# Surveillance drone with vertical take-off

**Who and why**
- We fly survey and patrol jobs over coasts, forests and pipelines, mostly from sites without a runway.
- We need a fixed-wing surveillance drone that takes off and lands vertically. We will build and repair it ourselves.
- Volume: 6 a year.

**Flight**
- Payload 3 kg, looking down, on our usual pattern: four M4 screws at 120 x 110 mm.
- Take-off mass under 25 kg with everything aboard, to stay in that weight class.
- 2 hours at 25 m/s, which must be at least a fifth above the stall.
- 4 minutes of hover in each flight, for take-off, landing and one missed approach.
- Manoeuvre load 3.8 g.

**Handling**
- Span at most 3.3 m, for our landing pads.
- Broken down for the van, no piece longer than 2 m.
- Nobody reaches past a propeller to make the aircraft live or safe.
- Lift motors and control-surface servos are changed in the field with hand tools, and no wire is cut.

**Environment and safety**
- 0 to 40 °C, full sun, light rain.
- If it carries liquid fuel, a leak must not reach batteries or electrics.

**Cost**
- Materials and bought parts under €12,000 per aircraft.
- Tooling for all the parts we make: under €8,000 in total.

**Who makes it**
- Our workshop machines, welds, cuts, bends and forms sheet, and works wood. Outside suppliers cast, forge, extrude, mould, print, plate, paint and assemble circuit boards.

# The design

**Two hours in the air, four minutes on the rotors**

The two ways of flying ask for different things, so I size each one first. I assume 22.8 kg at take-off, or 224 N.

In cruise, a lift-to-drag ratio of 8 gives 28 N of drag. At 25 m/s and 65% propeller efficiency that is 1.1 kW at the shaft. Two hours on batteries, through a motor of 90% efficiency, would take about 2.4 kWh, which is 12 kg at 200 Wh/kg. With 3 kg of payload that can't stay under 25 kg, so cruise runs on petrol. A 33 cc two-stroke of 2.8 kW has ample power. A 2.1 litre tank holds 1.6 kg, and at 0.6 kg/kWh that lasts 2.4 hours.

Hover is short, so it can be electric. Tilting rotors would serve both modes, but each tilt joint would carry full thrust and need its own drive and flexing motor wires. Four fixed lift rotors need none of that. Each 20 inch rotor carries 56 N in hover. Ideal power is 56^1.5/√(2 × 1.225 × 0.203) = 594 W, and I allow 805 W at the shaft. At 5,300 rpm that is 1.45 N m, against a motor rated at 1.8. Full thrust of 100 N scales to 2.6 N m, against a peak of 2.8. Four times 100 N is 1.8 times the weight, which leaves thrust for control in gusts.

I estimate 21 A per motor. Two six-cell 10 Ah packs in series give 44.4 V, and 80% of their charge lasts 8 Ah / 84 A = 5.7 minutes.

**Where the booms go**

The pusher sits at the back of the pod, so a single tail boom is out. Two booms carry the rotors as well as the tail. The 18 inch propeller reaches 228 mm from the centre line and a lift rotor reaches 254 mm from its boom, so the boom must stand more than 482 mm out. I choose 510, which leaves 28 mm between the discs in plan. Going further out would only load the wing more.

The rotors stand at 132 and 1,272 mm behind the nose datum, with their midpoint at 702. The tank's middle is at 710, so burning fuel hardly shifts the balance. The lift packs lie well forward to balance the engine.

Each boom is a 28 mm square aluminium tube with a 1.2 mm wall. A flat top seats the motor plates without saddles, which a round tube would need. The front rotor gives 100 N × 513 mm = 51 N m at the front wing bolt, about 65 MPa across the drilled section, and up to three times that, 195 MPa, at the edge of a hole. 6061-T6 yields at about 240. Fatigue there, under the rotor's vibration, has still to be worked out.

The tail panels rise inward at 45 degrees to a short flat bridge. Their two surfaces steer in both pitch and yaw, so two servos do the work.

**A wing that comes apart**

The centre section is 1,060 mm wide with a 300 mm chord, and the outer panels taper to 190. That makes 0.77 m². At a lift coefficient of 1.3 the stall is √(2 × 224 / (1.225 × 0.77 × 1.3)) = 19 m/s.

At 3.8 g an outer panel carries about 249 N, acting 0.426 m outside the joint: 106 N m. Its spar is a 25.4 x 0.9 mm tube of 7075-T6 with a section modulus of 410 mm³, so it sees 259 MPa against a yield of about 500. It slides 195 mm into two phenolic bushes in the 36 mm centre spar. A flat tang sets the panel's angle, and one M5 screw locks it.

An aileron at 20 degrees and 25 m/s, with a hinge moment coefficient of 0.5, needs about 383 Pa × 0.055² × 0.89 × 0.5 = 0.5 N m. The servo gives 1.2 continuously and 2.5 at stall. Servo arm and horn are both 24 mm long, so the surface turns as far as the servo.

A control surface that is heavy behind its hinge can flutter, and that can break the aircraft up in the air. With paint, an aileron weighs about 225 g, centred 20 mm behind the hinge, which makes 4,500 g mm. A tail surface comes to 115 × 20 = 2,300. So plates of 5 mm steel reach forward below the hinges, two on each aileron and one on each tail surface. Each weighs 75 g, centred 37 mm ahead of the hinge, and gives 2,800. The excess is filed off until the painted surface hangs level. At full deflection the plates stay 3 mm clear of the skin. All six add 0.45 kg and about 0.8 N of drag, which leaves the cruise at 1.1 kW.

**Skins without laminating**

Carbon or glass shells would be lighter. But our shop doesn't laminate, and a bought set would pay for hand lay-up in every shell besides its moulds, which strains both cost limits at six aircraft a year. I form the skins and pod shells from ABS sheet in hollow tools, so the outside is the accurate face. The pod's top and belly slope 2 degrees away from the seam between its half shells, so that these release from their tools.

ABS is too soft to carry the wing, so the tubes take the bending. Plywood ribs hold the section, and spruce stringers of 8 x 3 mm split the skin into narrow strips against buckling. White paint on wing, tail and pod shells keeps the sun's heat down.

Most frames and ribs are laser-cut birch plywood with tenons, so they locate each other without jigs. Shapes that combine bosses, sockets and curved faces are printed in nylon powder, since no mould pays at this volume. Metal parts are mostly sawn tube, laser-cut plate and simple turnings. The leg bows are 5 mm 7075-T6, bent to an inner radius of 35 mm because the hard alloy cracks at tight bends.

**Petrol beside lithium**

The tank and its hose joints sit in a closed nylon liner with a sealed lid. Leaks run to drain pipes through the belly. The feed hose has no joint between liner and carburettor. The front frame is a second wall between the tank and the packs.

The engine stands on four silicone mounts. I estimate that it rolls on them at 20 Hz, below an idle of 30 Hz. A slack wire rope at each mount holds the engine if the rubber tears.

**Wires, assembly and service**

Motors, controllers, servos, engine, packs and sensors are bought. Flight computer and power board are our own circuit boards, on a tray that unplugs and lifts out. A separate pack feeds the avionics, and a converter from the lift packs takes over if it fails.

Each controller is screwed under the wing, on an aluminium plate that cools it. Phase wires run under the boom covers to a plug near each motor. The tail leads run under the covers too, then enter the booms by a slot and end at a plug, with a slack loop in the tail panel.

The pod's frames are bonded first. Engine, tank and packs go in while the sides are open, then the shells close round them. The centre wing bolts on with four M5. Booms, outer panels and tail follow, each with its plugs.

**Check against the brief**

- Payload 3 kg on 120 x 110 mm: pattern met; lifting it is to be tested. Looking down: open. Floor and belly have only a 24 mm hole for the light camera, so you must tell me what window your payload needs, and both must be cut for it. The front leg bow crosses under the middle of the screw pattern, so it must move if your payload looks down from there.
- Under 25 kg: to be weighed. I estimate 17.5 kg with a light camera and no fuel, so about 21.9 kg full, before the starter. I size for 22.8 because such estimates tend to grow.
- 2 hours at 25 m/s: to be tested; calculated 2.4.
- A fifth above the stall: to be tested; calculated 31%.
- 4 minutes of hover: to be tested; calculated 5.7.
- 3.8 g: the outer spar holds on paper; skins and bonded joints need a load test.
- Span: met, 2.95 m over the tips.
- Longest piece: met, a boom of 1.79 m with its rotors off.
- Arming: missed. The key is in the pod's right side, 263 mm from the nearest rotor disc in plan, but an arm from the side gets there through the 214 mm between the front rotor's disc and the wing. The engine has no starter either, so it must be turned over at the propeller. The key and the two switches beside it must move to a wing tip, 1,475 - 764 = 711 mm outside the rotor discs, which costs a plug at the panel joint and another at the pod. The engine needs an electric starter worked by radio, placed where no leak at the carburettor can reach it; its mass and supply have to be worked out.
- Field changes: met. A motor needs its boom cover and two plate bolts off; a servo comes out on its tray.
- Fuel leaks: to be tested with the liner flooded. Behind the liner it isn't met yet: the feed hose needs a drained sleeve from liner to firewall, past the throttle servo and its lead, the plug lead a shield under the carburettor, and the drains an outlet clear of the hot muffler. None of these is in the model.
- Heat, sun and rain: to be tested.
- Cost: not costed. Formed ABS, laser-cut plywood and printed nylon serve it. Parts and tooling must each be priced before release.

There are weak spots. The pusher's tip clears the ground by only 51 mm and the whip antenna by 65, so the landing spot must be flat. That is with the leg bows unloaded. How far they spring at touchdown must be calculated, and taller bows drawn if a stopped blade could touch. A blade that strikes throws splinters, so the flight computer cuts the ignition and stops the pusher before touchdown. Only the starter can turn it again after a missed approach. Some engine modes lie above idle, so it shakes as it runs up through them. Flutter must be tested before fast flight, even with the control surfaces balanced. A full payload moves the balance about 40 mm forward, and the plates on the control surfaces move it 9 mm aft. I still owe the range that is safe in cruise and hover. If the balance falls outside it, ballast must bring it back, since the lift packs have no room to move aft.

The model that follows doesn't yet have the moved switches, the starter, the payload's window or the fuel protection behind the liner, and each of them holds up its release. Stopping the pusher is software, due before the first flight.

design.py (build123d, millimetres) builds the pieces and their assembly, and ends with product, the parts list, where each made piece names the folder of its shop programs. Its other words: bodies: what moves as one, the first standing still; joins: how the copies of a body hold; joints: a tree, each at 0 in the pose drawn; loops: pins that close a linkage; cables: drawn only; order: each copy with the way it comes from, and how far; show: about six seconds of the product at work; bends: pressed aside as the other moves; yearly: how many are made in a year; spec: the ratings, loads, sizes and flows of such a product; drives: what moves each axis; tools: tool points with their payload; balances: it walks, flies, swims or balances. Part 1 of 6:

FILE: design.py
"""Twin-boom VTOL surveillance aircraft: four electric lift rotors and a petrol pusher.

x runs from the nose aft, z up; the left wing lies toward -y.
"""
import math
from functools import cache

from build123d import *


LOW = (Align.CENTER, Align.CENTER, Align.MIN)
HIGH = (Align.CENTER, Align.CENTER, Align.MAX)
SIDES = (-1, 1)  # left, right
GLUE = 0.1  # bond line
BOND = 0.18  # bond line on the rim or the free side of a formed sheet
SEAM = BOND / 2
GRIP = 0.04  # interference of what is pushed in by hand
PRINT_WALL = 1.3
CLEAR = {3: 3.4, 4: 4.5, 5: 5.5}  # clearance holes
PITCH = {3: 0.5, 4: 0.7, 5: 0.8}

POD_ROWS = [  # x, half width, belly, top, widest line, fullness above and below it
    (6, 8, 232, 248, 240, 2, 2),
    (34, 33, 215, 272, 241, 2, 2.1),
    (72, 56, 197, 301, 242, 2.1, 2.3),
    (120, 76, 181, 326, 244, 2.2, 2.5),
    (200, 97, 168, 355, 247, 2.2, 2.8),
    (290, 107, 165, 377, 250, 2.3, 3),
    (390, 110, 165, 380, 252, 2.4, 3),
    (560, 110, 165, 376, 255, 2.4, 3),
    (720, 107, 165, 378, 258, 2.5, 3),
    (850, 98, 166, 371, 262, 2.5, 3),
    (925, 88, 170, 361, 265, 2.5, 2.9),
    (1015, 73, 194, 348, 270, 2.6, 2.7),
    (1105, 56, 207, 335, 275, 2.8, 2.6),
]
POD_FRONT, POD_END, NOSE_R, NOSE_Z = POD_ROWS[0][0], POD_ROWS[-1][0], POD_ROWS[0][1], POD_ROWS[0][4]
POD_STATIONS = (POD_FRONT - 3, 28, 56, 87, 120, 155, 192, 230, *range(270, POD_END + 50, 40))
POD_DRAFT = 2
POD_WALL, HATCH_WALL, FAIRING_WALL = 1.3, 1.4, 1.6  # as drawn out of the sheet
HATCH_RIM = [(125, 345), (152, 317, 45), (215, 305, 250), (320, 316, 800), (556, 360, 10), (598.5, 340, 4)]  # x, z, radius
WING_SEAT = [(598.5, 329.5, 9), (640, 322, 120), (705, 321.4, 900), (900, 327.6, 100)]
DECK_RIM = [(915, 327.6, 100), (1026, 327.6, 30), (1061, 355)]
HATCH_HINGE = (138, 334)  # x and z of the hatch's front edge
HATCH_END, HATCH_GAP, SEAL = 540, 0.6, 1
HATCH_SCREW_X, FINGER_HOLE, FINGER_CUP = 518, 20, (26, 16)  # the cup: diameter, depth
HATCH_FORMERS = ((240, 308), (450, 340))  # x, and the rim's height there
NOSE_TIP_R, NOSE_LAND, NOSE_SPIGOT_D, NOSE_SPIGOT_L = 3, 0.5, 11.5, 12
BOLT_HOLE, PUCK_HOLE = 10, 12
PITOT_D, PITOT_OUT = 4, 38
PITOT_BODY, NIPPLE, NIPPLE_PITCH = (9, 6), (2.4, 8), 4.6  # diameter and length
STATIC_X, STATIC_ANGLE, STATIC_D = 96, 85, 6  # on both sides, where the skin feels the ambient pressure
STRIP_T, BELLY_STRIP_X, BELLY_STRIP_W, NOSE_LAP = 1, (40, 1077), 20, 7  # strips that back the seams of belly and leading edges

# Pod frame of birch plywood
PLY, THIN_PLY, THICK_PLY, BLOCK_PLY = 4, 3, 6, 9
MORTISE_PLAY = 0.25
NOSE_FRAME_X, MID_FRAME_X, FRONT_FRAME_X, REAR_FRAME_X, FIREWALL_X = 120, 347, 584, 850, 1078
FLOOR_Z, FLOOR_END = 190, 925
WING_PLATE_Z, REAR_TRAY_Z, SHELF_Z, NOSE_SHELF_Z = 320, 285, 285, 218  # upper faces
UNDER_FLOOR, UNDER_SHELF, UNDER_PLATE, TRAY_Z = FLOOR_Z - PLY, SHELF_Z - PLY, WING_PLATE_Z - THICK_PLY, SHELF_Z + THIN_PLY
TENON, TENON_Y = 24, 42
WING_PLATE_FRONT, TONGUE_W, TANK_BAY = 574, 28, (591, 845, 130)  # the bay: from, to, width
LONGERON, LONGERON_TENON, DOWEL_D, DOWEL_DEPTH, BOLT_WAY = (12, 32), 16, 10, 15, 24  # width and depth; the depths of cross dowels and bolt holes in it
REAR_TRAY_W, REAR_TENON, ROD_HOLE = 80, 44, 19
NOSE_SHELF_X, NOSE_WINDOW = (58, 148), (72, 72)
BAY_Y, WALL_TENON_X, WALL_TENON_Z = 66, 486, 235  # the walls of the payload bay: inner faces, tenons
WALL_HOLES, WALL_WINDOW = ((392, 46), (472, 46)), (540, 246, 64, 40)  # x and diameter; x, z, length, height
PAYLOAD_AT, PAYLOAD_HOLES = (436, 0, 235), (120, 110)  # the middle of the bay, and four M4 in its floor
PAYLOAD_RIM, RAIL_W, CAMERA_PAD = 7, 16, (72, 52)
SHELF_END, SHELF_NOTCH = 500, (397, 93, 30)  # the notch for leads: x, y, length
TRAY_X, TRAY_W, TRAY_EAR, TRAY_SLOT, COAX_HOLE = (353, 495), 140, 7, (414, 50, 12, 22), (364, -58, 11)
TRAY_EARS = [(x, s * 77) for s in SIDES for x in (362, 470)]
T_NUTS = {4: (5.5, 4, 13), 5: (6.5, 6, 15)}  # barrel, its length, flange
STRAP_W, STRAP_T = 20, 1.2

# Tank liner: a closed nylon box round the tank and all its hose joints, drained overboard
LINER_X, LINER_W, LINER_R, LINER_TOP, LINER_RIM = (596, 840), 118, 3, 283, 3.5  # inside; the rim's width
LINER_RIB_Y, LINER_STOP_H, WALL_RIB_R, LID_T, LID_SKIRT, LID_TAPE = 44, 30, 0.8, 1.5, 3, 1.5
DOME_X, DOME_W, DOME_TOP = (708, 738, 836), 54, 300  # over the tank's cap: foot and top of its ramp, and its end
DRAINS, DRAIN_D, DRAIN_WALL, DRAIN_END_Z = ((603, 22), (832, 22), (832, -36)), 8, 1, 162  # the vent's hose leaves by the last
FILLER_AT, FILLER_D, NECK_D, NECK_HOLE, NECK_FLANGE, COLLAR_L = (826, 96, 250), 10, 21.7, 22, 30, 5  # the filler's seat

LEG_X = (446, 889)
LEG_T, LEG_R, LEG_TOP_W, LEG_FOOT_W = 5, 35, 40, 32  # the radius that the hard alloy bends to
LEG_CROWN = ((31, 46), (LEG_TOP_W / 2, 70))  # half width and y: wider round the bolts, so that it is stressed evenly
LEG_TOP_Z, LEG_SHOULDER_Y, LEG_ANKLE_Y, LEG_TOE_Y = 164.5, 91, 194, 222
PAD_T, PAD_L = 1.5, 7
LEG_EDGE = 0.3  # chamfer on the cut edges, which the crew carries it by
LEG_TAPER = ((LEG_FOOT_W / 2, PAD_T + 22), (LEG_TOP_W / 2, LEG_TOP_Z - 22))  # half width and height, at ankle and knee
LEG_BOLTS = [(x, y) for x in (-18, 18) for y in (-40, 40)]
LEG_SPACER_D, LEG_PLATE, INSERT_D, INSERT_FLANGE = 11, (56, 20, 2), 9, (18, 2)
DOUBLER_Z, DOUBLER_L, DOUBLER_WIDTHS = UNDER_FLOOR - THICK_PLY, 62, (136, 96)
LEG_PLATE_Z, INSERT_L = DOUBLER_Z - LEG_PLATE[2], FLOOR_Z - DOUBLER_Z

# Wing. Sections: leading edge, chord, thickness and camber, after NACA 3415
WING = Location((600, 0, 340), (0, 2, 0))  # root leading edge, incidence
ROOT, TIP = (0, 300, 0.15, 0.03), (42, 190, 0.16, 0.034)
CENTRE_Y, TIP_Y, SKIN_END_Y, PANEL_GAP = 530, 1450, 1425, 0.5
TIP_BEVEL = 55  # the tip is undercut at this angle to the upright
SKIN, TRAILING_EDGE = 1, 2.5
LINING = SKIN + BOND
SURFACE_CHORD, HINGE_GAP, SURFACE_GAP = 55, 3, 1.5
SPAR_X, SPAR_Z = 76, 6.5
CENTRE_SPAR_D, CENTRE_SPAR_WALL = 36, 1.5
INCH_TUBE_D, INCH_TUBE_WALL = 25.4, 0.9
OUTER_SPAR_Y, SPAR_NOSE = (335, 1195), (18, 15, 10)  # the nose: tip diameter, length, spigot
SPAR_BUSH, BUSH_MOUTH = (25.55, 25), (30, 5)  # bore and length, for the 1 inch tube; the lead-in
STRINGER, UPPER_BOND = (8, 3), 0.03  # depth, width; more glue under the outer upper skins, whose sheet is thicker
CENTRE_STRINGERS_X = {-1: (37, 94, 133, 171, 212), 1: (57, 95, 133, 171, 212)}  # lower and upper, behind the root's nose
OUTER_STRINGERS_X = {-1: (42, 96, 134, 172, 208), 1: (42, 93, 134, 172, 208)}
PARTED_STRINGERS_X, SHORT_STRINGER_L = OUTER_STRINGERS_X[-1][1:4], 323  # the lower ones that stop at the servo's bay
CENTRE_RIBS_Y, OUTER_RIBS_Y = (-350, -210, 210, 350), (690, 850, 1020, 1185, 1310)
LOOM_X, LOOM_Z, LOOM_SLOT, LOOM_WINDOW = 114, 8, (28, 16), (30, 112)  # the slot passes the looms with their plugs on
AILERON_PLUG_X, LEAD_HOLE = 104, 16
TANG_X, TANG, TANG_TIP, TANG_HEAD, TANG_PLAY = 152, (16, 6), (10, 9, 6), (24, 5), 0.5  # the tip: width, reach past the screw, taper
WING_BOLTS_X, ROOT_RIB_Y, BOLT_SEAT_Z = (645, 800), 74, 347
WING_WASHER, WASHER_PLAY = (5.3, 12, 1), 0.5  # bore, outside and thickness, NF E 25-514 series M
BOOM_DOWEL_Z, BOOM_BOLT_WAY = 337, 25  # the boom bolts' cross dowels, and the depth of their holes
ROOT_RIB_W, BOOM_RIB_W, BOOM_RIB_FLANGE, BOSS_D = 16, 40, 4, 12
WEB_T, RIB_TENON, SPIGOT = PLY, 6, 6
BOOM_SOCKETS_Y, BOOM_SIGNALS_Y, BOOM_SIGNALS_X = (479, 461.5), 445, (-9, 0, 9)  # in the lower skin, for front and rear controller and tail
SOCKET_PLATE = (30, 51, 4)

BOOM_Y, BOOM_Z = 510, 298
BOOM, BOOM_WALL, BOOM_R = 28, 1.2, 2
BOOM_TOP = BOOM_Z + BOOM / 2
ROTOR_X = (132, 1272)
BOOM_FRONT, BOOM_END = ROTOR_X[0] - 34, ROTOR_X[1] + 70
TAIL_TUBE_X = (ROTOR_X[1] - 34, 1838)
COVER_T, COVER_R, COVER_Z = 0.5, 2, (300, 321)
COVER_EDGE = 0.2  # radius on the two long edges that a hand meets
FRONT_NACELLE_ROWS = [(-72, 2, -2, 2, 2), (-65, 11, -7, 9, 2.2), (-52, 21, -13, 16, 3), (-36, 28, -16, 21, 4), (-18, 33, -16, 23, 4), (0, 35, -16, 23, 4), (24, 32, -16, 23, 4), (48, 25, -16, 23, 5), (72, 17, -16, 24, 6)]  # x from the motor, half width, bottom, top, fullness
REAR_NACELLE_ROWS = [(-72, 17, -16, 24, 6), (-36, 29, -16, 23, 4.5), (0, 35, -16, 23, 4), (36, 29, -16, 22, 4.5), (72, 19, -16, 20, 5), (120, 16, -15, 18, 3), (172, 14.5, -14.5, 14.5, 2)]
FRONT_NACELLE_STATIONS, REAR_NACELLE_STATIONS = (-72, -66, -57, -46, *range(-32, 60, 15), 72), (-72, -62, *range(-48, 150, 16), 154, 164, 172)
NACELLE_L = FRONT_NACELLE_ROWS[-1][0]
SADDLE_ROWS = [(555, 16.5, 24), (580, 19, 32), (610, 20, 41), (700, 20, 42), (790, 20, 42), (849, 17, 38)]  # x, half width, top over the boom's axis
SADDLE_STATIONS = range(SADDLE_ROWS[0][0], SADDLE_ROWS[-1][0] + 1, 21)
COVER_L = SADDLE_ROWS[0][0] - ROTOR_X[0] - NACELLE_L - 1
COVERS_X = (SADDLE_ROWS[0][0] - COVER_L - 0.5, SADDLE_ROWS[-1][0] + 0.5)
COVER_HOLES_X, COVER_SCREW_Z, COVER_HOLE, COVER_PILOT = (8, COVER_L - 8), 7, 2.6, 1.8
SADDLE_PILLAR_L, SADDLE_WINDOWS_X = 20, ((562, 592), (811, 843))
SADDLE_SEAT_D, SADDLE_SLOT = BOSS_D + 0.4, 2  # the seats of the boom rib's bosses; the rear one is so much longer than wide
SLEEVE_D, SLEEVE_L = 10, BOOM - BOOM_WALL  # from the tube's top wall to its underside
MOTOR_SLEEVE_OUT, CHAFE_PAD = 1.5, (8, 12, 1.2)  # keeps the bolts' tips under the motor plate's face
PLATE_D, PLATE_T, PLATE_BOLT_X = 60, 6, 24
PLATE_HOLES, MOTOR_SINK_D = [(0, 0, 12), (0, -21, 10), (0, 21, 10)], 9  # x, y, diameter
PHASE_WAY, LEAD_SLOT_X, LEAD_SLOT = 13, 1060, (24, 9)
PHASE_PLUG, PHASE_POLES, PHASE_PLUG_X = (7, 21, 16), 6.5, 118  # three bullets of 4 mm, under the cover, so far from the motor
CONTROLLER, CONTROLLERS_X, CONTROLLER_HOLES = (72, 31, 17), (656, 770), 56  # under the wing, inboard of the boom
CONTROLLER_Y, BEARER_T, BEARER_TAB = 36.5, 2, 40

# Lift motors and rotors
MOTOR_D, MOTOR_H, MOTOR_BASE_D, MOTOR_BASE_H = 70, 31, 42, 5
MOTOR_BOLT_CIRCLE = 30  # four M4
MOTOR_BEARING, MOTOR_BEARINGS_Z = (6, 15, 5), (1.5, 18)  # 696
ROTOR_SCREW_X, ROTOR_PILOT, ROTOR_HUB = 9, 4, (28, 6)
ROTOR_BLADE = [(8, 18, 5.4, 0), (34, 26, 3.6, 12), (70, 44, 4, 24), (130, 43, 3, 15), (200, 32, 2, 10), (240, 20, 1.4, 8), (254, 7, 0.8, 8)]  # radius, chord, thickness, pitch angle; without camber
ROTOR_PARKED, ROTOR_DROOP = (-10, -15, 0, 0), 12

# Tail
TAIL_X, TAIL_SLOPE, TAIL_TOP_Y, TAIL_CORNER_R = 1780, 45, 88, 25
TAIL = (0, 215, 0.13, 0)
TAIL_L = (BOOM_Y - TAIL_TOP_Y) / math.cos(math.radians(TAIL_SLOPE))
BRIDGE_STUB = 19
TAIL_SKIN = (55, TAIL_L - BRIDGE_STUB)
TAIL_SPARS_X, TAIL_SPAR_D, TAIL_SPAR_WALL, TAIL_SOCKETS = (24, 122), 12, 0.6, (30, 15)  # depth in shoe and bridge
TAIL_RIBS, TAIL_WAY_X = (170, 340, 460), 76
SHOE_ROWS = [(-38, 16), (-15, 16.7), (60, 17), (150, 14), (205, 8), (228, 2.5)]  # x from the tail's leading edge, radius
SHOE_BORE, SHOE_MOUTH, SHOE_SLIT = 25.9, (29, 5), (1.2, 48)
HOLDER_NOSE, HOLDER_WEB = (16, 12), (20, 9)  # the nose: tip diameter, length; the web round the cross screw
SHOE_SCREW_X, SHOE_SCREW_GRIP, SHOE_SCREW_HOLE = 1765, 32, 4.3
SHOE_WASHER, SHOE_BOSS_D = (12, 1), 14  # ISO 7093

# Control surfaces and their drives
AILERON_HORN_Y, TAIL_HORN_S = 955, 283
AILERON_HINGES, TAIL_HINGES = (-390, -190, 30, 205, 430), (-185, 35, 250)  # from the horn
AILERON_RANGE, TAIL_RANGE, THROTTLE_RANGE = 20, 25, 37
HINGE_D, KNUCKLE_BORE, HINGE_DEPTH = 4, 7, 22
FORK_L, BARBS, BARB_PITCH, HINGE_BLOCK = 18, 4, 3.5, (14, 16)
ARM, ARM_T, LINK, BALL_LIFT, ROD_GAP = 24, 3, 100, 6.5, 12
HORN_T, HORN_PEGS, HORN_PEG_D = 5, (8, 20), 4
AILERON_WEIGHTS, TAIL_WEIGHTS = (-290, 320), (140,)  # from the horn, midway between hinges
BALANCE_T, BALANCE_FOOT = 5, (6, 26)  # the foot: from, to, behind the hinge
BALANCE_LINE = [(6, -0.5), (6, -14), (-90, -62, 4), (-90, -82, 4), (-48, -66), (-44, -50), (26, -14), (26, -0.5)]  # x, z, radius; clears the skin at 25 degrees
SERVO, SERVO_AXIS, SERVO_TOP = (40, 20, 38), 10, 4  # standard servo
SERVO_FLANGE, SERVO_FLANGE_Z, SERVO_HOLES = (54, 2.5), -16.5, (48, 10)
SERVO_TRAY, SERVO_TRAY_AT, SERVO_TRAY_Z = (62, 74, 1.6), (10, -19), -13.2
SERVO_TRAY_SCREWS, SERVO_PILOT = (46, 62), 2.3
FRAME_T = 7.5
FRAME_TOP = SERVO_TRAY_Z - 3 + FRAME_T
SERVO_MOUNT, MOUNT_FLANGE = (58, 26, 9), (4, 2)
AILERON_SERVO_DROP, AILERON_SERVO_LEAN = 1.2, 3  # lays the tray flush with the skin

# Engine and pusher
ENGINE = Location((1134, 0, 279))  # mounting face, crank axis
ENGINE_BOLTS = [(y, z) for y in (-32, 32) for z in (-28, 28)]  # four M5
ISOLATOR_D, ISOLATOR_L, ISOLATOR_STUD = 20, 25, 10
EYE_T, EYE_REACH, EYE_H, TETHER_D, TETHER_TWIST = 1, 14, 5, 1.2, 70
STANDOFF_D, TOMMY_HOLE = 14, 3
CYLINDER_X, HEAD_Z, PLUG_CAP_Z = 42, -96, -120
EXHAUST_Z, EXHAUST_Y, EXHAUST_BOLT_X = -54, 31, 15
CRANK_BEARING, CRANK_BEARINGS_X = (12, 28, 8), (62, 102)  # 6001
HUB_X, HUB_D, HUB_PILOT, HUB_BOLT_CIRCLE = 134, 38, 10, 26
PUSHER_HUB, PUSHER_WASHER, PUSHER_PARKED = 20, 4, 14
PUSHER_BLADE = [(12, 28, 16, 35), (45, 33, 10, 40), (90, 42, 6.5, 24), (140, 38, 4.5, 16), (190, 28, 3, 12), (218, 17, 1.8, 10), (228, 7, 1, 10)]
MUFFLER, MUFFLER_AT, GASKET_T = (72, 34, 56), (28, -63), 1
THROTTLE_AT, THROTTLE_LINK = (-22, -12, 22.5), 114

# Equipment
LIFT_PACK, LIFT_PACK_X, LIFT_STRAPS_X = (175, 58, 65), 258, (215, 305)
AVIONICS_PACK, SMALL_PACK, NOSE_PACKS_X, NOSE_STRAP_X = (75, 66, 44), (75, 37, 19), 107, 135  # the ignition's pack lies on the other
TANK, TANK_X, TANK_STRAPS_X = (226, 116, 86), 710, (650, 790)
TANK_CAP, TANK_CAP_X, ELBOW_H, HOSE_D, HOSE_END = (44, 7), 60, 7, 5, 12
LOAD_STOP, LOAD_PLAY = (9, 60), 1.5
CAMERA, CAMERA_AT, CAMERA_HOLES, CAMERA_FLANGE, LENS = (44, 52, 52), (400, 23), (56, 36), 3, (22, 29)
BOARD, BOARD_R, BOARD_X, BOARD_HOLES = (84, 56, 1.6), 3, 450, (76, 48)
DAMPER_D, DAMPER_H, DAMPER_THREAD, CARRIER_T, BOARD_SPACER = 8, 10, 4, 3, (6, 4)
HEADERS = {"supply": (-35, -9), "camera": (-36, 9), "outputs": (35, 0), "airspeed": (-21, -23), "radio": (-6, -23),
           "satellite": (15.5, -23), "main switch": (-22, 23), "receiver": (-8, 23), "ignition": (22, 23)}  # from the board's middle
POWER_BOARD, POWER_BOARD_X, POWER_BOARD_HOLES = (48, 98, 1.6), 379, (40, 90)
POWER_HEADERS = {"pack": (-9, 44), "backup": (8, 44), "left wing": (10, -30), "right wing": (10, 10), "throttle": (8.5, -10), "outputs": (19.5, -10),
                 "switch": (-20, 18), "computer": (-19, -23), "payload": (-19, -34)}
RADIO, RECEIVER, RADIO_AT = (50, 26, 12), (42, 22, 10), (460, -52)
SWITCHES_AT, SWITCH_PITCH, ROCKER_HOLE, KEY_D = (450, 102, 255), 29, (19, 12.7), 12
SWITCH_WINDOW, PANEL_WALL, PANEL_FLANGE = (96, 30, 8), 2, (5, 1.2)
PACK_PLUG, PACK_POLES, PACK_PLUGS_X, PACK_PLUG_Y = (18, 34, 26), 16, (390, 434), -82  # QS8; sockets: face, and depth
WING_PLUG, WING_POLES, WING_PLUG_Y, WING_PLUG_Z = (13, 24, 20), 11, 9, 299  # two bullets of 6 mm, latched
SIGNAL_PLUG, SIGNAL_PLUG_Y = (9, 17, 16), 49  # Micro-Fit, 10 poles
SMALL_PLUG, SMALL_PLUGS_X, SMALL_PLUG_Y = (5.2, 10.2, 16), (377, 424), 79  # XT30
SERVO_PLUG, SERVO_PLUG_AT = (4, 9, 10), (10, -58)
SMALL_FUSE, SMALL_FUSES_X = (18, 9, 14), (401, 446)
MAIN_FUSE, FUSE_BODY, FUSE_STUDS = (12, 41, 0.8), (16, 7), 30  # MIDI bolt-down fuse, on M5 studs
STUD_BLOCK, STUD_BLOCK_AT, STUD_H = (24, 52, 12), (532, 19), 10
LUG_T, LUG_REACH, LUG_H = 1, 12, 14
CONVERTER, CONVERTER_Z = (37, 58, 13), 214  # quarter brick
IGNITION, IGNITION_AT = (60, 40, 24), (905, -8)
CUTOFF, CUTOFF_AT = (30, 14, 8), (885, 30)
AIRSPEED, AIRSPEED_AT = (10, 24, 18), (-51, 274)  # y, z
PLUG_LEAD_AT, GROMMET, HOSE_GROMMET, SMALL_GROMMET = (1042, -18), (5, 9, 13), (5, 9, 11.5), (2.4, 6, 8.5)  # the grommets: bore, neck, flanges
FRAME_GROMMET, FRAME_GROMMET_AT = (6, 10, 12), (80, 272)  # y, z
FEED_AT, FIREWALL_FEED_AT, HALL_LEAD_AT = (-7, 272), (44, 275), (-14, 320)  # y and z, in liner and rear frame, and in the firewall

# Antennas
PUCK_X, PUCK_D, PUCK_Z, STAND_D, PUCK_SCREW_X = 572, 62, (385, 404), 40, 12
WHIP_AT, WHIP_D, WHIP_TIP_Z = (360, -48), 12, 65


# ---------------------------------------------------------------- lines and bodies

def rounded_face(corners):
    """A closed outline through corners (x, y) or (x, y, radius)."""
    with BuildSketch() as outline:
        Polygon(*[c[:2] for c in corners], align=None)
        for x, y, radius in (c for c in corners if len(c) == 3):
            fillet(outline.vertices().sort_by_distance((x, y, 0))[0], radius)
    return outline.face()


def row_at(rows, x):
    """The row at x, on curves that pass through the rows and never overshoot them."""
    k = min(max(sum(row[0] <= x for row in rows) - 1, 0), len(rows) - 2)

    def slope(i, j):
        near = rows[max(i - 1, 0):i + 2]
        rates = [(b[j] - a[j]) / (b[0] - a[0]) for a, b in zip(near, near[1:])]
        return 2 * rates[0] * rates[-1] / (rates[0] + rates[-1]) if rates[0] * rates[-1] > 0 else 0

    a, b = rows[k], rows[k + 1]
    h = b[0] - a[0]
    t = (x - a[0]) / h
    return [(1 + 2 * t) * (1 - t) ** 2 * a[j] + t * (1 - t) ** 2 * h * slope(k, j) + t * t * (3 - 2 * t) * b[j] + t * t * (t - 1) * h * slope(k + 1, j) for j in range(1, len(a))]


def pod_row(x):
    return row_at(POD_ROWS, x)


def full_round(angle, fullness):
    """A point of the unit superellipse, the angle counted from the top."""
    across, up = math.sin(angle), math.cos(angle)
    reach = (abs(across) ** fullness + abs(up) ** fullness) ** (-1 / fullness)
    return reach * across, reach * up


def pod_point(x, angle):
    half, belly, top, widest, above, below = pod_row(x)
    fullness, high = (above, top - widest) if math.cos(angle) > 0 else (below, widest - belly)
    across, up = full_round(angle, fullness)
    return Vector(x, half * across, widest + (high - half * across * math.tan(math.radians(POD_DRAFT))) * up)


def pod_belly(x, y):
    """The height of the pod's underside."""
    half, belly, _, widest, _, fullness = pod_row(x)
    return widest - (widest - belly - abs(y) * math.tan(math.radians(POD_DRAFT))) * (1 - abs(y / half) ** fullness) ** (1 / fullness)


def on_side(x, degrees):
    """A place on the pod's skin, so many degrees down the right side from the top: x aft, z outward."""
    angle = math.radians(degrees)
    along, down = pod_point(x + 1, angle) - pod_point(x - 1, angle), pod_point(x, angle + 0.01) - pod_point(x, angle - 0.01)
    return facing(pod_point(x, angle), along.cross(down), along)


def pod_section(x, inset):
    points, ways = [], []
    for angle in (k * math.pi / 12 for k in range(13)):
        way = (pod_point(x, min(angle + 0.01, math.pi)) - pod_point(x, max(angle - 0.01, 0))).normalized()
        out = Vector(0, -way.Z, way.Y)
        flare = (pod_point(x + 1, angle) - pod_point(x - 1, angle)).dot(out) / 2
        points.append(pod_point(x, angle) - out * inset * math.hypot(1, flare))
        ways.append(way)
    points[0].Y = points[-1].Y = 0
    ends = [ways[0] * (points[1] - points[0]).length, ways[-1] * (points[-1] - points[-2]).length]
    half = Edge.make_spline(points, ends, parameters=list(range(13)), scale=False)
    return Face(Wire([half, half.mirror(Plane.XZ)]))


@cache
def pod_body(inset=0):
    """The pod's solid shape, or the room that lies inset inside it."""
    with BuildPart() as body:
        loft([pod_section(x, inset) for x in POD_STATIONS])
    return body.part


def pod_slice(plane, wall=POD_WALL):
    """The outline of a frame that is glued into the shell on that plane."""
    with BuildPart() as room:
        add(pod_body(wall + GLUE))
        cut = section(section_by=plane, mode=Mode.PRIVATE)
    face = plane.to_local_coords(cut.faces()[0])
    return face if face.normal_at().Z > 0 else -face


def foil_points(shape, side, inset, short):
    """The upper (1) or lower (-1) line of a section, from the nose to so far short of the trailing edge."""
    nose, chord, thickness, camber = shape

    def point(u):
        s = u * u
        half = 5 * thickness * chord * (0.2969 * u - 0.126 * s - 0.3516 * s ** 2 + 0.2843 * s ** 3 - 0.1036 * s ** 4) + s * TRAILING_EDGE / 2
        mean = camber * chord * (1 - ((s - 0.4) / (0.4 if s < 0.4 else 0.6)) ** 2)
        return Vector(nose + s * chord, mean + side * half)

    def inside(u):
        way = (point(u + 1e-5) - point(u - 1e-5)).normalized()
        return point(u) + Vector(way.Y, -way.X) * side * inset

    last = 1
    for _ in range(8):
        last *= math.sqrt((chord - short) / (inside(last).X - nose))
    return [inside(last * k / 16) for k in range(17)]


def wing_points(y, side, inset=0, short=0):
    """The same for the wing at y: straight lines run from the centre panel to the tip."""
    share = (y - CENTRE_Y) / (TIP_Y - CENTRE_Y)
    return [a + (b - a) * share for a, b in zip(foil_points(ROOT, side, inset, short), foil_points(TIP, side, inset, short))]


def root_points(y, side, inset=0, short=0):
    return foil_points(ROOT, side, inset, short)


def tail_points(y, side, inset=0, short=0):
    return foil_points(TAIL, side, inset, short)


def curve(points):
    return Edge.make_spline(points, parameters=list(range(len(points))))


def foil(lines, y=0, inset=0, short=0):
    """A whole section, flat in XY."""
    upper, lower = lines(y, 1, inset, short), lines(y, -1, inset, short)
    upper[0].Y = lower[0].Y = 0
    face = Face(Wire([curve(lower), Edge.make_line(lower[-1], upper[-1]), curve(upper)]))
    return face if face.normal_at().Z > 0 else -face


def skin_section(lines, y, side, short):
    outer, inner = lines(y, side, 0, short), lines(y, side, SKIN, short)
    outer[0].Y = inner[0].Y = side * SEAM
    return Face(Wire([curve(outer), Edge.make_line(outer[-1], inner[-1]), curve(inner), Edge.make_line(inner[0], outer[0])]))


def station(y):
    """The plane of a rib."""
    return Plane.XZ.offset(-y)


def foil_body(lines, start, end, inset=0, short=0):
    with BuildPart() as body:
        loft([station(y) * foil(lines, y, inset, short) for y in (start, end)], ruled=True)
    return body.part


def skin_body(lines, start, end, side, short):
    with BuildPart() as body:
        loft([station(y) * skin_section(lines, y, side, short) for y in (start, end)], ruled=True)
    return body.part


def fairing_body(rows, stations, inset=0):
    """A streamlined body along x through rows (x, half width, bottom, top, fullness)."""
    sections = []
    for x in stations:
        half, bottom, top, fullness = row_at(rows, x)
        ring = [full_round(k * math.pi / 12, fullness) for k in range(24)]
        points = [Vector(x, (half - inset) * across, (top + bottom) / 2 - ((top - bottom) / 2 - inset) * up) for across, up in ring]
        sections.append(Face(Wire([Edge.make_spline(points, periodic=True, parameters=list(range(25)))])))
    with BuildPart() as body:
        loft(sections)
    return body.part


def turned(*outline):
    """A round body about z from its half section (radius, z)."""
    with BuildPart() as piece:
        with BuildSketch(Plane.XZ):
            Polygon(*outline, align=None)
        revolve(axis=Axis.Z)
    return piece.part


def point(place, x=0, y=0, z=0):
    return (place * Location((x, y, z))).position


def way(place, x=0, y=0, z=0):
    return point(place, x, y, z) - place.position


def facing(at, z_dir, x_dir=None):
    return Plane(origin=at, x_dir=x_dir, z_dir=z_dir).location


# ---------------------------------------------------------------- axes

CUT = SURFACE_CHORD + HINGE_GAP  # the fixed skins end so far short of the trailing edge
WEB_CUT = CUT + WEB_T
SWEEP = math.degrees(math.atan((ROOT[1] - TIP[0] - TIP[1]) / (TIP_Y - CENTRE_Y)))
SKEW = math.cos(math.radians(SWEEP))


def web_face(lines, y):
    """Where the rear web's aft face lies at y: x, the height of its middle, its depth."""
    upper, lower = (lines(y, side, SKIN + GLUE, CUT)[-1] for side in (1, -1))
    return upper.X, (upper.Y + lower.Y) / 2, upper.Y - lower.Y


def aileron_axis(hand):
    """In the wing's frame: on the hinge line at the horn, x aft, y along the hinge."""
    x, z, _ = web_face(wing_points, AILERON_HORN_Y)
    return Location((x + HINGE_GAP / SKEW, hand * AILERON_HORN_Y, z), (0, 0, hand * SWEEP))


def tail_axis(hand):
    return Location((TAIL[1] - SURFACE_CHORD, hand * TAIL_HORN_S, 0))


AILERON_SERVO = Location((-LINK, 0, -AILERON_SERVO_DROP), (0, -AILERON_SERVO_LEAN, 0))  # from the hinge
TAIL_SERVO = Location((-LINK, 0, 0))
PANELS = [Location((TAIL_X, s * BOOM_Y, BOOM_Z), (-s * TAIL_SLOPE, 0, 0)) for s in SIDES]
HANDS = (-1, 1, 1, -1)  # left and right aileron, left and right ruddervator: the way along y from the root
HINGES = [*(WING * aileron_axis(s) for s in SIDES), *(panel * tail_axis(-s) for panel, s in zip(PANELS, SIDES))]
BAYS = [hinge * at for hinge, at in zip(HINGES, (AILERON_SERVO, AILERON_SERVO, TAIL_SERVO, TAIL_SERVO))]
THROTTLE = ENGINE * Location(THROTTLE_AT, (0, 0, 90))
SERVOS = [*(bay * Rotation(-90 * hand, 0, 0) for bay, hand in zip(BAYS, HANDS)), Location(THROTTLE.position - Vector(THROTTLE_LINK, 0, 0))]
ARMS = [*(facing(bay.position, way(hinge, y=hand), way(hinge, z=-1)) for bay, hinge, hand in zip(BAYS, HINGES, HANDS)), SERVOS[-1] * Rotation(0, 0, 90)]
CRANKS = [*(facing(hinge.position, way(hinge, y=hand), way(hinge, z=-1)) for hinge, hand in zip(HINGES, HANDS)), THROTTLE]
BALLS = [(point(arm, ARM, 0, BALL_LIFT), point(crank, ARM, 0, BALL_LIFT)) for arm, crank in zip(ARMS, CRANKS)]
LINK_ENDS = [facing(a, way(arm, z=1), b - a) for arm, balls in zip(ARMS, BALLS) for a, b in (balls, balls[::-1])]
HINGE_PLACES = (AILERON_HINGES, AILERON_HINGES, TAIL_HINGES, TAIL_HINGES)
WEIGHT_PLACES = (AILERON_WEIGHTS, AILERON_WEIGHTS, TAIL_WEIGHTS, TAIL_WEIGHTS)
HINGE_POINTS = [hinge * Location((0, hand * s, 0)) for hinge, hand, places in zip(HINGES, HANDS, HINGE_PLACES) for s in places]
BOOMS = [Location((0, s * BOOM_Y, BOOM_Z)) for s in SIDES]
NACELLES = [Location((x, s * BOOM_Y, BOOM_Z), (0, 0, turn)) for x, turn in zip(ROTOR_X, (0, 180)) for s in SIDES]  # x toward the wing
MOTORS = [place * Location((0, 0, BOOM / 2 + PLATE_T)) for place in NACELLES]
BELLS = [Location(place.position, (0, 0, turn)) for place, turn in zip(MOTORS, ROTOR_PARKED)]
PUSHER = ENGINE * Rotation(PUSHER_PARKED, 0, 0) * facing((HUB_X, 0, 0), (1, 0, 0), (0, 1, 0))
FLIP = Rotation(180, 0, 0)
FILLER = facing(FILLER_AT, (0, 1, 0), (1, 0, 0))
STATIC_PORTS = [on_side(STATIC_X, s * STATIC_ANGLE) for s in SIDES]
SWITCHES = facing(SWITCHES_AT, (0, 1, 0), (1, 0, 0))
ROCKERS = [SWITCHES * Pos(s * SWITCH_PITCH, 0, 0) for s in SIDES]  # avionics, ignition


def corners(length, width):
    return [(a * length / 2, b * width / 2) for a in SIDES for b in SIDES]


def circle_of(diameter, count=4, start=45):
    return [(diameter / 2 * math.cos(a := math.radians(start + k * 360 / count)), diameter / 2 * math.sin(a)) for k in range(count)]


SERVO_MID = SERVO[0] / 2 - SERVO_AXIS
SERVO_SCREWS = [(SERVO_MID + x, y) for x, y in corners(*SERVO_HOLES)]
TRAY_SCREWS = [(SERVO_TRAY_AT[0] + x, SERVO_TRAY_AT[1] + y) for x, y in corners(*SERVO_TRAY_SCREWS)]
CAMERA_SCREWS = [(CAMERA_AT[0] + x, CAMERA_AT[1] + y) for x, y in corners(*CAMERA_HOLES)]
BOARD_SCREWS = [(BOARD_X + x, y) for x, y in corners(*BOARD_HOLES)]
POWER_BOARD_SCREWS = [(POWER_BOARD_X + x, y) for x, y in corners(*POWER_BOARD_HOLES)]
PAYLOAD_SCREWS = [(PAYLOAD_AT[0] + x, y) for x, y in corners(*PAYLOAD_HOLES)]
LEG_SCREWS = [(x + dx, y) for x in LEG_X for dx, y in LEG_BOLTS]
WING_SCREWS = [(x, s * ROOT_RIB_Y) for s in SIDES for x in WING_BOLTS_X]


def on_wing(x, z):
    """Where a point of the side view lies along the wing's chord."""
    return point(WING.inverse(), x, 0, z).X


BOSS_HOLES_X = [on_wing(x, WING_PLATE_Z + 4) for x in WING_BOLTS_X]
BOLT_HOLES_X = [on_wing(x, BOLT_SEAT_Z + 12) for x in WING_BOLTS_X]


# ---------------------------------------------------------------- pod

SHELL_HOLES = {  # x, y, diameter, in the belly
    -1: [*((x, y, LEG_SPACER_D + 2) for x, y in LEG_SCREWS if y < 0), (*WHIP_AT, WHIP_D + 1), (*PLUG_LEAD_AT, GROMMET[1]), *((x, y, DRAIN_D + 2 * GLUE) for x, y in DRAINS if y < 0)],
    1: [*((x, y, LEG_SPACER_D + 2) for x, y in LEG_SCREWS if y > 0), (*CAMERA_AT, LENS[0] + 2), *((x, y, DRAIN_D + 2 * GLUE) for x, y in DRAINS if y > 0)],
}
ABOVE_POD, POD_REACH = 420, 130


def top_opening(lift=0):
    """The side view of all that is cut out of the pod for hatch, wing and fairing."""
    rim = [(x, z + lift, *radius) for x, z, *radius in HATCH_RIM + WING_SEAT + DECK_RIM[1:]]
    return rounded_face([*rim, (rim[-1][0], ABOVE_POD), (rim[0][0], ABOVE_POD)])


def hatch_outline(lift=SEAL):
    with BuildSketch() as outline:
        add(top_opening(lift))
        split(bisect_by=Plane.YZ.offset(HATCH_END), keep=Keep.BOTTOM)
    return outline.face()


def fairing_outline():
    """It lies on the pod's rim before and behind the wing, and on the wing's upper skin between."""
    over_wing = [Vector((p := point(WING, q.X, 0, q.Y)).X, p.Z) for q in foil_points(ROOT, 1, -GLUE, 0)]
    rear = [(x, z + 2 * GLUE, *radius) for x, z, *radius in DECK_RIM]
    front = [(x, z + 2 * GLUE, *radius) for x, z, *radius in HATCH_RIM[-3:-1]]
    nose, tail = tuple(over_wing[0])[:2], tuple(over_wing[-1])[:2]
    with BuildSketch() as outline:
        add(rounded_face([front[0][:2], front[1], nose, tail, *rear, (rear[-1][0], ABOVE_POD), (front[0][0], ABOVE_POD)]))
        add(Face(Wire([curve(over_wing), Edge.make_line(over_wing[-1], over_wing[0])])), mode=Mode.SUBTRACT)
        split(bisect_by=Plane.YZ.offset(HATCH_END + HATCH_GAP))
    return outline.face()


def across_pod(outline):
    with BuildPart() as prism:
        extrude(Plane.XZ * outline, amount=POD_REACH, both=True)
    return prism.part


@cache
def shell_blank():
    with BuildPart() as shell:
        add(pod_body())
        with Locations((POD_FRONT, SEAM, 0)):
            Box(POD_END - POD_FRONT, POD_REACH, ABOVE_POD, align=Align.MIN, mode=Mode.INTERSECT)
        add(pod_body(POD_WALL), mode=Mode.SUBTRACT)
        add(across_pod(top_opening()), mode=Mode.SUBTRACT)
    return shell.part


def switch_window(grow=0):
    length, height, radius = SWITCH_WINDOW
    with BuildSketch() as window:
        with Locations(SWITCHES_AT[::2]):
            RectangleRounded(length + 2 * grow, height + 2 * grow, radius + grow)
    return window.face()


def from_switches(grow, depth):
    """What lies before the switches, from so deep behind their face."""
    with BuildPart() as prism:
        extrude(Plane.XZ.offset(depth - SWITCHES_AT[1]) * switch_window(grow), amount=30, dir=(0, 1, 0))
    return prism.part


def pod_shell(side):
    with BuildPart() as shell:
        add(shell_blank())
        if side < 0:
            mirror(about=Plane.XZ, mode=Mode.REPLACE)
        else:
            add(from_switches(0, 0), mode=Mode.SUBTRACT)
            with Locations(FILLER):
                Cylinder(NECK_HOLE / 2, 20, mode=Mode.SUBTRACT)
        with Locations(STATIC_PORTS[side > 0]):
            Cylinder(STATIC_D / 2 + GLUE, 10, mode=Mode.SUBTRACT)
        for x, y, diameter in SHELL_HOLES[side]:
            with Locations((x, y, pod_row(x)[1])):
                Cylinder(diameter / 2, 30, rotation=(0, 0, 30), mode=Mode.SUBTRACT)
    return shell.part


def make_left_shell():
    return pod_shell(-1)


def make_right_shell():
    return pod_shell(1)


def make_belly_strip():
    """Laps the seam between the two shells."""
    start, end = BELLY_STRIP_X
    with BuildPart() as strip:
        add(pod_body(POD_WALL + BOND))
        with Locations((start, 0, 0)):
            Box(end - start, BELLY_STRIP_W, NOSE_Z, align=(Align.MIN, Align.CENTER, Align.MIN), mode=Mode.INTERSECT)
        add(pod_body(POD_WALL + BOND + STRIP_T), mode=Mode.SUBTRACT)
    return strip.part


def make_hatch():
    with BuildPart() as hatch:
        add(pod_body())
        add(across_pod(hatch_outline()), mode=Mode.INTERSECT)
        add(pod_body(HATCH_WALL), mode=Mode.SUBTRACT)
        with Locations((HATCH_SCREW_X, 0, pod_row(HATCH_SCREW_X)[2])):
            Cylinder(FINGER_HOLE / 2, 20, mode=Mode.SUBTRACT)
    return hatch.part


def make_hatch_seal():
    with BuildSketch() as band:
        add(hatch_outline(0))
        add(top_opening(SEAL), mode=Mode.SUBTRACT)
    with BuildPart() as seal:
        add(pod_body())
        add(across_pod(band.face()), mode=Mode.INTERSECT)
        add(pod_body(POD_WALL + 0.6), mode=Mode.SUBTRACT)
    return seal.part


def make_wing_fairing():
    with BuildPart() as fairing:
        add(pod_body())
        add(across_pod(fairing_outline()), mode=Mode.INTERSECT)
        add(pod_body(FAIRING_WALL), mode=Mode.SUBTRACT)
        with Locations((PUCK_X, 0, pod_row(PUCK_X)[2])):
            Cylinder(PUCK_HOLE / 2, 20, mode=Mode.SUBTRACT)
    return fairing.part


def hatch_former(x, rim_z):
    """An arch in the hatch; its ears reach into the opening and centre the hatch."""
    smaller = min((x, x + THIN_PLY), key=lambda at: pod_row(at)[2])
    with BuildSketch() as at_rim:
        add(pod_slice(Plane.YZ.offset(smaller), HATCH_WALL))
        split(bisect_by=Plane.XZ.offset(-rim_z - 2), keep=Keep.BOTTOM)
    size = at_rim.sketch.bounding_box().size
    with BuildPart() as former:
        with BuildSketch():
            add(at_rim.sketch)
            with Locations((0, rim_z + 2)):
                Rectangle(size.X - 1, 8, align=(Align.CENTER, Align.MAX))
            with Locations((0, rim_z - 8)):
                Ellipse(size.X / 2 - 12, size.Y - 2, mode=Mode.SUBTRACT)
        extrude(amount=THIN_PLY)
    return former.part


def make_front_hatch_former():
    return hatch_former(*HATCH_FORMERS[0])


def make_rear_hatch_former():
    return hatch_former(*HATCH_FORMERS[1])


def make_hatch_tongue():
    """Glued under the hatch's front edge; its lip hooks under the nose."""
    x, z = HATCH_HINGE
    with BuildPart() as tongue:
        with BuildSketch(Plane.XZ):
            Polygon((x - 10, z - 9), (x + 30, z + 2), (x + 30, z + 14), (x + 3, z + 4), (x + 3, z - 1.6), (x - 10, z - 7), align=None)
        extrude(amount=12, both=True)
        add(pod_body(HATCH_WALL + GLUE), mode=Mode.INTERSECT)
    return tongue.part


def make_hatch_post():
    """Takes the hatch's bolt; a finger hooks under the lip of its cup, and lifts the hatch."""
    top, bore, cup = pod_row(HATCH_SCREW_X)[2], CLEAR[5] / 2, FINGER_CUP[0] / 2
    lip, floor = top - 4.5, top - FINGER_CUP[1]
    with BuildPart() as post:
        with BuildSketch(Plane.XZ):
            with Locations((HATCH_SCREW_X, 0)):
                Polygon((bore, WING_PLATE_Z), (7, WING_PLATE_Z), (7, BOLT_SEAT_Z - 2), (cup + 2, floor - 1), (cup + 2, lip - 3), (cup + 5, lip), (cup + 5, top), (FINGER_HOLE / 2, top),
                        (FINGER_HOLE / 2, lip), (cup, lip), (cup, floor), (4.75, BOLT_SEAT_Z + 2), (4.75, BOLT_SEAT_Z), (bore, BOLT_SEAT_Z), align=None)
        revolve(axis=Axis((HATCH_SCREW_X, 0, 0), (0, 0, 1)))
        add(pod_body(HATCH_WALL + BOND), mode=Mode.INTERSECT)
    return post.part


def make_switch_panel():
    """A well in the pod's right side: avionics, the key that arms the rotors, and ignition."""
    width, thickness = PANEL_FLANGE
    with BuildPart() as panel:
        add(from_switches(width, 0))
        add(pod_body(-GLUE), mode=Mode.SUBTRACT)
        add(from_switches(-BOND, PANEL_WALL))
        add(pod_body(-GLUE - thickness), mode=Mode.INTERSECT)
        add(from_switches(-PANEL_WALL, 0), mode=Mode.SUBTRACT)
        with Locations(*ROCKERS):
            Box(*(size - GRIP for size in ROCKER_HOLE), 10, mode=Mode.SUBTRACT)
        with Locations(SWITCHES):
            Hole(KEY_D / 2 + GLUE)
    return panel.part


def make_antenna_stand():
    top = PUCK_Z[0]
    with BuildPart() as stand:
        with BuildSketch(Plane.XZ):
            Polygon((0, top - 20), (STAND_D / 2 + 2, top - 20), (STAND_D / 2 + 2, top - 9), (STAND_D / 2 - 2, top - 6), (STAND_D / 2, top), (0, top), align=None)
        revolve(axis=Axis.Z)
        add(Pos(-PUCK_X, 0, 0) * pod_body(-GLUE), mode=Mode.SUBTRACT)
        with Locations((0, 0, top)):
            Cylinder(PUCK_HOLE / 2 - 2 * GLUE, 14, align=HIGH)
            Hole(4)
            with Locations(*[(s * PUCK_SCREW_X, 0, -3) for s in SIDES]):
                Hole(CLEAR[3] / 2)
                Cylinder(3.2, 20, align=HIGH, mode=Mode.SUBTRACT)
    return stand.part


def make_nose_cone():
    with BuildPart() as cone:
        with BuildSketch(Plane.XZ):
            Polygon((0, 0), (NOSE_TIP_R, 0), (NOSE_R, GLUE + NOSE_LAND - POD_FRONT), (NOSE_R, GLUE - POD_FRONT), (NOSE_SPIGOT_D / 2, GLUE - POD_FRONT), (NOSE_SPIGOT_D / 2, -POD_FRONT - NOSE_SPIGOT_L), (0, -POD_FRONT - NOSE_SPIGOT_L), align=None)
        revolve(axis=Axis.Z)
        Hole((PITOT_D + GLUE) / 2)
    return cone.part


# ---------------------------------------------------------------- pod frame

def slots(places, length, width):
    """Mortises, with play for the glue."""
    with BuildSketch() as sketch:
        with Locations(*places):
            Rectangle(length + MORTISE_PLAY, width + MORTISE_PLAY)
    return sketch.sketch


def strap_slots(stations, width):
    with BuildSketch() as sketch:
        with Locations(*[(x, s * (width / 2 + 2)) for x in stations for s in SIDES]):
            Rectangle(STRAP_W + MORTISE_PLAY, 4)
    return sketch.sketch


def frame_tenons(*frames):
    return [(x + PLY / 2, s * TENON_Y) for x in frames for s in SIDES]


LEG_FRAME_X, WALL_Y = LEG_X[1] - PLY / 2, BAY_Y + THIN_PLY / 2
WALL_ENDS = [(s * WALL_Y, WALL_TENON_Z) for s in SIDES]
LIFT_PACKS_W, LID_W, SPIGOT_D = 2 * LIFT_PACK[1], LINER_W + 2 * LINER_RIM, DRAIN_D + 3
LONGERON_Z, DOWEL_Z = UNDER_PLATE - LONGERON[1], UNDER_PLATE - DOWEL_DEPTH
LONGERON_TENON_Z = LONGERON_Z + 4 + LONGERON_TENON / 2

def make_floor():
    with BuildPart() as floor:
        with BuildSketch():
            add(pod_slice(Plane.XY.offset(UNDER_FLOOR)))
            split(bisect_by=Plane.YZ.offset(NOSE_FRAME_X + PLY))
            split(bisect_by=Plane.YZ.offset(FLOOR_END), keep=Keep.BOTTOM)
            with Locations((NOSE_FRAME_X + PLY / 2, 0)):
                Rectangle(PLY, TENON)
            add(slots([*frame_tenons(MID_FRAME_X, FRONT_FRAME_X, REAR_FRAME_X), (LEG_X[1], 0)], PLY, TENON), mode=Mode.SUBTRACT)
            add(strap_slots(LIFT_STRAPS_X, LIFT_PACKS_W), mode=Mode.SUBTRACT)
            add(strap_slots(TANK_STRAPS_X, LID_W), mode=Mode.SUBTRACT)
            with Locations((sum(LIFT_STRAPS_X) / 2, 0), (sum(TANK_STRAPS_X) / 2, 0)):
                RectangleRounded(50, 80, 12, mode=Mode.SUBTRACT)
            for places, diameter in ((LEG_SCREWS, INSERT_D + GLUE), (PAYLOAD_SCREWS, T_NUTS[4][0]), ([CAMERA_AT], LENS[0] + 2), ([WHIP_AT], 6.5), (DRAINS, SPIGOT_D + 0.5)):
                with Locations(*places):
                    Circle(diameter / 2, mode=Mode.SUBTRACT)
        extrude(amount=PLY)
    return floor.part


def doubler(width, ahead=DOUBLER_L / 2):
    with BuildPart() as piece:
        with BuildSketch():
            with Locations((DOUBLER_L / 2, 0)):
                RectangleRounded(ahead + DOUBLER_L / 2, width, 8, align=(Align.MAX, Align.CENTER))
            with Locations(*LEG_BOLTS):
                Circle((INSERT_D + GLUE) / 2, mode=Mode.SUBTRACT)
        extrude(amount=THICK_PLY)
    return piece.part


def make_front_doubler():
    """Carries the front bow's load out to the bay's walls."""
    return doubler(DOUBLER_WIDTHS[0])


def make_leg_doubler():
    """Reaches under the rear frame, which with the leg frame takes the rear bow's pitching moment."""
    return doubler(DOUBLER_WIDTHS[1], LEG_X[1] - REAR_FRAME_X + PLY)


def make_payload_rail():
    """Two of them are the payload's seat, above the heads of the leg inserts."""
    length, width = PAYLOAD_HOLES
    with BuildPart() as rail:
        with BuildSketch():
            with Locations((0, BAY_Y - 0.5)):
                RectangleRounded(length + 2 * PAYLOAD_RIM, RAIL_W, 2, align=(Align.CENTER, Align.MAX))
            with Locations(*[(s * length / 2, width / 2) for s in SIDES]):
                Circle(CLEAR[4] / 2, mode=Mode.SUBTRACT)
        extrude(amount=PLY)
    return rail.part


def make_payload_plate():
    """Carries the camera on the payload's four screws; another payload takes its place."""
    with BuildPart() as plate:
        with BuildSketch():
            with Locations(PAYLOAD_AT[:2]):
                RectangleRounded(*(size + 2 * PAYLOAD_RIM for size in PAYLOAD_HOLES), PAYLOAD_RIM)
            with Locations(CAMERA_AT):
                RectangleRounded(*CAMERA_PAD, 4)
            with Locations((PAYLOAD_AT[0] + 30, 0)):
                RectangleRounded(44, 84, 10, mode=Mode.SUBTRACT)
            for places, diameter in ((PAYLOAD_SCREWS, CLEAR[4]), (CAMERA_SCREWS, T_NUTS[4][0]), ([CAMERA_AT], LENS[0] + 2)):
                with Locations(*places):
                    Circle(diameter / 2, mode=Mode.SUBTRACT)
        extrude(amount=PLY)
    return plate.part


def make_load_stop():
    """Keeps the packs from sliding under their straps."""
    with BuildPart() as stop:
        with BuildSketch():
            RectangleRounded(*LOAD_STOP, 2)
        extrude(amount=BLOCK_PLY)
    return stop.part


def make_nose_frame():
    """The small packs slide through its window, and a hand reaches into the nose."""
    with BuildPart() as frame:
        with BuildSketch():
            add(pod_slice(Plane.YZ.offset(NOSE_FRAME_X)))
            with Locations((0, FLOOR_Z)):
                Rectangle(TENON + GLUE, 20, align=(Align.CENTER, Align.MAX), mode=Mode.SUBTRACT)
            with Locations((0, NOSE_SHELF_Z - PLY)):
                RectangleRounded(*NOSE_WINDOW, 2, align=(Align.CENTER, Align.MIN), mode=Mode.SUBTRACT)
            with Locations((AIRSPEED_AT[0], NOSE_Z + 6)):
                SlotOverall(30, 10, rotation=90, mode=Mode.SUBTRACT)
        extrude(amount=PLY)
    return frame.part


def make_nose_shelf():
    """Its tongue lies on the sill of the nose frame's window; the strap goes round the tongue, within reach."""
    start, end = NOSE_SHELF_X
    with BuildPart() as shelf:
        with BuildSketch():
            add(pod_slice(Plane.XY.offset(NOSE_SHELF_Z - PLY)))
            split(bisect_by=Plane.YZ.offset(start))
            split(bisect_by=Plane.YZ.offset(NOSE_FRAME_X), keep=Keep.BOTTOM)
            with Locations((NOSE_FRAME_X, 0)):
                Rectangle(end - NOSE_FRAME_X, AVIONICS_PACK[1], align=(Align.MIN, Align.CENTER))
        extrude(amount=PLY)
    return shelf.part


def cross_frame(x, bottom, top, wall=POD_WALL):
    """The outline of a frame across the pod, between two heights."""
    smaller = min((x, x + PLY), key=lambda at: pod_row(at)[0])
    with BuildSketch() as frame:
        add(pod_slice(Plane.YZ.offset(smaller), wall))
        with Locations((0, (bottom + top) / 2)):
            Rectangle(2 * POD_REACH, top - bottom, mode=Mode.INTERSECT)
    return frame.sketch


def make_mid_frame():
    """Stops the lift packs, and carries the front ends of the bay's walls."""
    with BuildPart() as frame:
        with BuildSketch():
            add(cross_frame(MID_FRAME_X, FLOOR_Z, UNDER_SHELF))
            with Locations(*[(s * TENON_Y, FLOOR_Z - PLY / 2) for s in SIDES]):
                Rectangle(TENON, PLY)
            add(slots(WALL_ENDS, THIN_PLY, TENON), mode=Mode.SUBTRACT)
            with Locations((0, WALL_TENON_Z)):
                RectangleRounded(96, 44, 14, mode=Mode.SUBTRACT)
        extrude(amount=PLY)
    return frame.part


def make_bay_wall():
    """A beam between mid frame and front frame, under which the front bow bears."""
    start, (x, z, length, height) = MID_FRAME_X + PLY, WALL_WINDOW
    with BuildPart() as wall:
        with BuildSketch():
            with Locations((start, FLOOR_Z)):
                Rectangle(FRONT_FRAME_X - start, UNDER_SHELF - FLOOR_Z, align=Align.MIN)
            with Locations((MID_FRAME_X + PLY / 2, WALL_TENON_Z), (FRONT_FRAME_X + PLY / 2, WALL_TENON_Z)):
                Rectangle(PLY, TENON)
            with Locations((WALL_TENON_X, SHELF_Z - PLY / 2)):
                Rectangle(TENON, PLY)
            with Locations((x, z)):
                RectangleRounded(length, height, 12, mode=Mode.SUBTRACT)
            for x, diameter in WALL_HOLES:
                with Locations((x, WALL_TENON_Z)):
                    Circle(diameter / 2, mode=Mode.SUBTRACT)
        extrude(amount=THIN_PLY)
    return wall.part


def shelf(side, mortises, notch=None):
    """Between a wall of the bay and the shell. It holds what is wired to the pod, so that the tray comes out; mortises: x, y, length, width."""
    with BuildPart() as piece:
        with BuildSketch():
            add(pod_slice(Plane.XY.offset(SHELF_Z)))
            with Locations(((MID_FRAME_X + SHELF_END) / 2, side * (BAY_Y + POD_REACH / 2))):
                Rectangle(SHELF_END - MID_FRAME_X, POD_REACH, mode=Mode.INTERSECT)
            for x, y, *size in (*mortises, (WALL_TENON_X, side * WALL_Y, TENON, THIN_PLY)):
                add(slots([(x, y)], *size), mode=Mode.SUBTRACT)
            with Locations(*[(x, y) for x, y in TRAY_EARS if y * side > 0]):
                Circle(T_NUTS[4][0] / 2, mode=Mode.SUBTRACT)
            if notch:
                with Locations(notch[:2]):
                    RectangleRounded(notch[2], 20, 3, align=(Align.CENTER, Align.MIN), mode=Mode.SUBTRACT)
        extrude(amount=PLY)
    return piece.part


def make_left_shelf():
    return shelf(-1, [(x, PACK_PLUG_Y, PACK_PLUG[1], PACK_PLUG[0]) for x in PACK_PLUGS_X])


def make_right_shelf():
    return shelf(1, [(x, SMALL_PLUG_Y, *size[:2]) for places, size in ((SMALL_PLUGS_X, SMALL_PLUG), (SMALL_FUSES_X, SMALL_FUSE)) for x in places], SHELF_NOTCH)


def spar_frame(x):
    """A bulkhead between floor and wing plate, tenoned into both, with the longerons' mortises and two grommets for leads."""
    with BuildSketch() as frame:
        add(cross_frame(x, FLOOR_Z, UNDER_PLATE))
        for z, depth in ((FLOOR_Z - PLY / 2, PLY), (UNDER_PLATE + THICK_PLY / 2, THICK_PLY)):
            with Locations(*[(s * TENON_Y, z) for s in SIDES]):
                Rectangle(TENON, depth)
        add(slots([(s * ROOT_RIB_Y, LONGERON_TENON_Z) for s in SIDES], LONGERON[0], LONGERON_TENON), mode=Mode.SUBTRACT)
        with Locations(*[(s * FRAME_GROMMET_AT[0], FRAME_GROMMET_AT[1]) for s in SIDES]):
            Circle(FRAME_GROMMET[1] / 2, mode=Mode.SUBTRACT)
    return frame.sketch


def make_longeron():
    """Stands on edge under two wing bolts, which draw on its cross dowels with 1 N m; its tenons carry the pod by front frame and rear frame."""
    start, end = FRONT_FRAME_X + PLY, REAR_FRAME_X
    with BuildPart() as longeron:
        with BuildSketch():
            with Locations((start, LONGERON_Z)):
                Rectangle(end - start, LONGERON[1], align=Align.MIN)
            with Locations(((start + end) / 2, LONGERON_TENON_Z)):
                Rectangle(end - start + 2 * PLY, LONGERON_TENON)
            with Locations(*[(x, DOWEL_Z) for x in WING_BOLTS_X]):
                Circle((DOWEL_D + GLUE) / 2, mode=Mode.SUBTRACT)
        extrude(amount=LONGERON[0])
        with Locations(*[Location((x, UNDER_PLATE, LONGERON[0] / 2), (-90, 0, 0)) for x in WING_BOLTS_X]):
            add(turned((0, 0), (CLEAR[5] / 2, 0), (CLEAR[5] / 2, -BOLT_WAY), (0, -BOLT_WAY - 0.3 * CLEAR[5])), mode=Mode.SUBTRACT)
    return longeron.part


def make_front_frame():
    """With belly frame and deck frame it is a second wall between the tank and the batteries; sockets and grommets fill its holes."""
    with BuildPart() as frame:
        with BuildSketch():
            add(spar_frame(FRONT_FRAME_X))
            add(slots(WALL_ENDS, THIN_PLY, TENON), mode=Mode.SUBTRACT)
            for y, (width, height, _) in ((WING_PLUG_Y, WING_PLUG), (SIGNAL_PLUG_Y, SIGNAL_PLUG)):
                add(slots([(s * y, WING_PLUG_Z) for s in SIDES], width, height), mode=Mode.SUBTRACT)
        extrude(amount=PLY)
    return frame.part
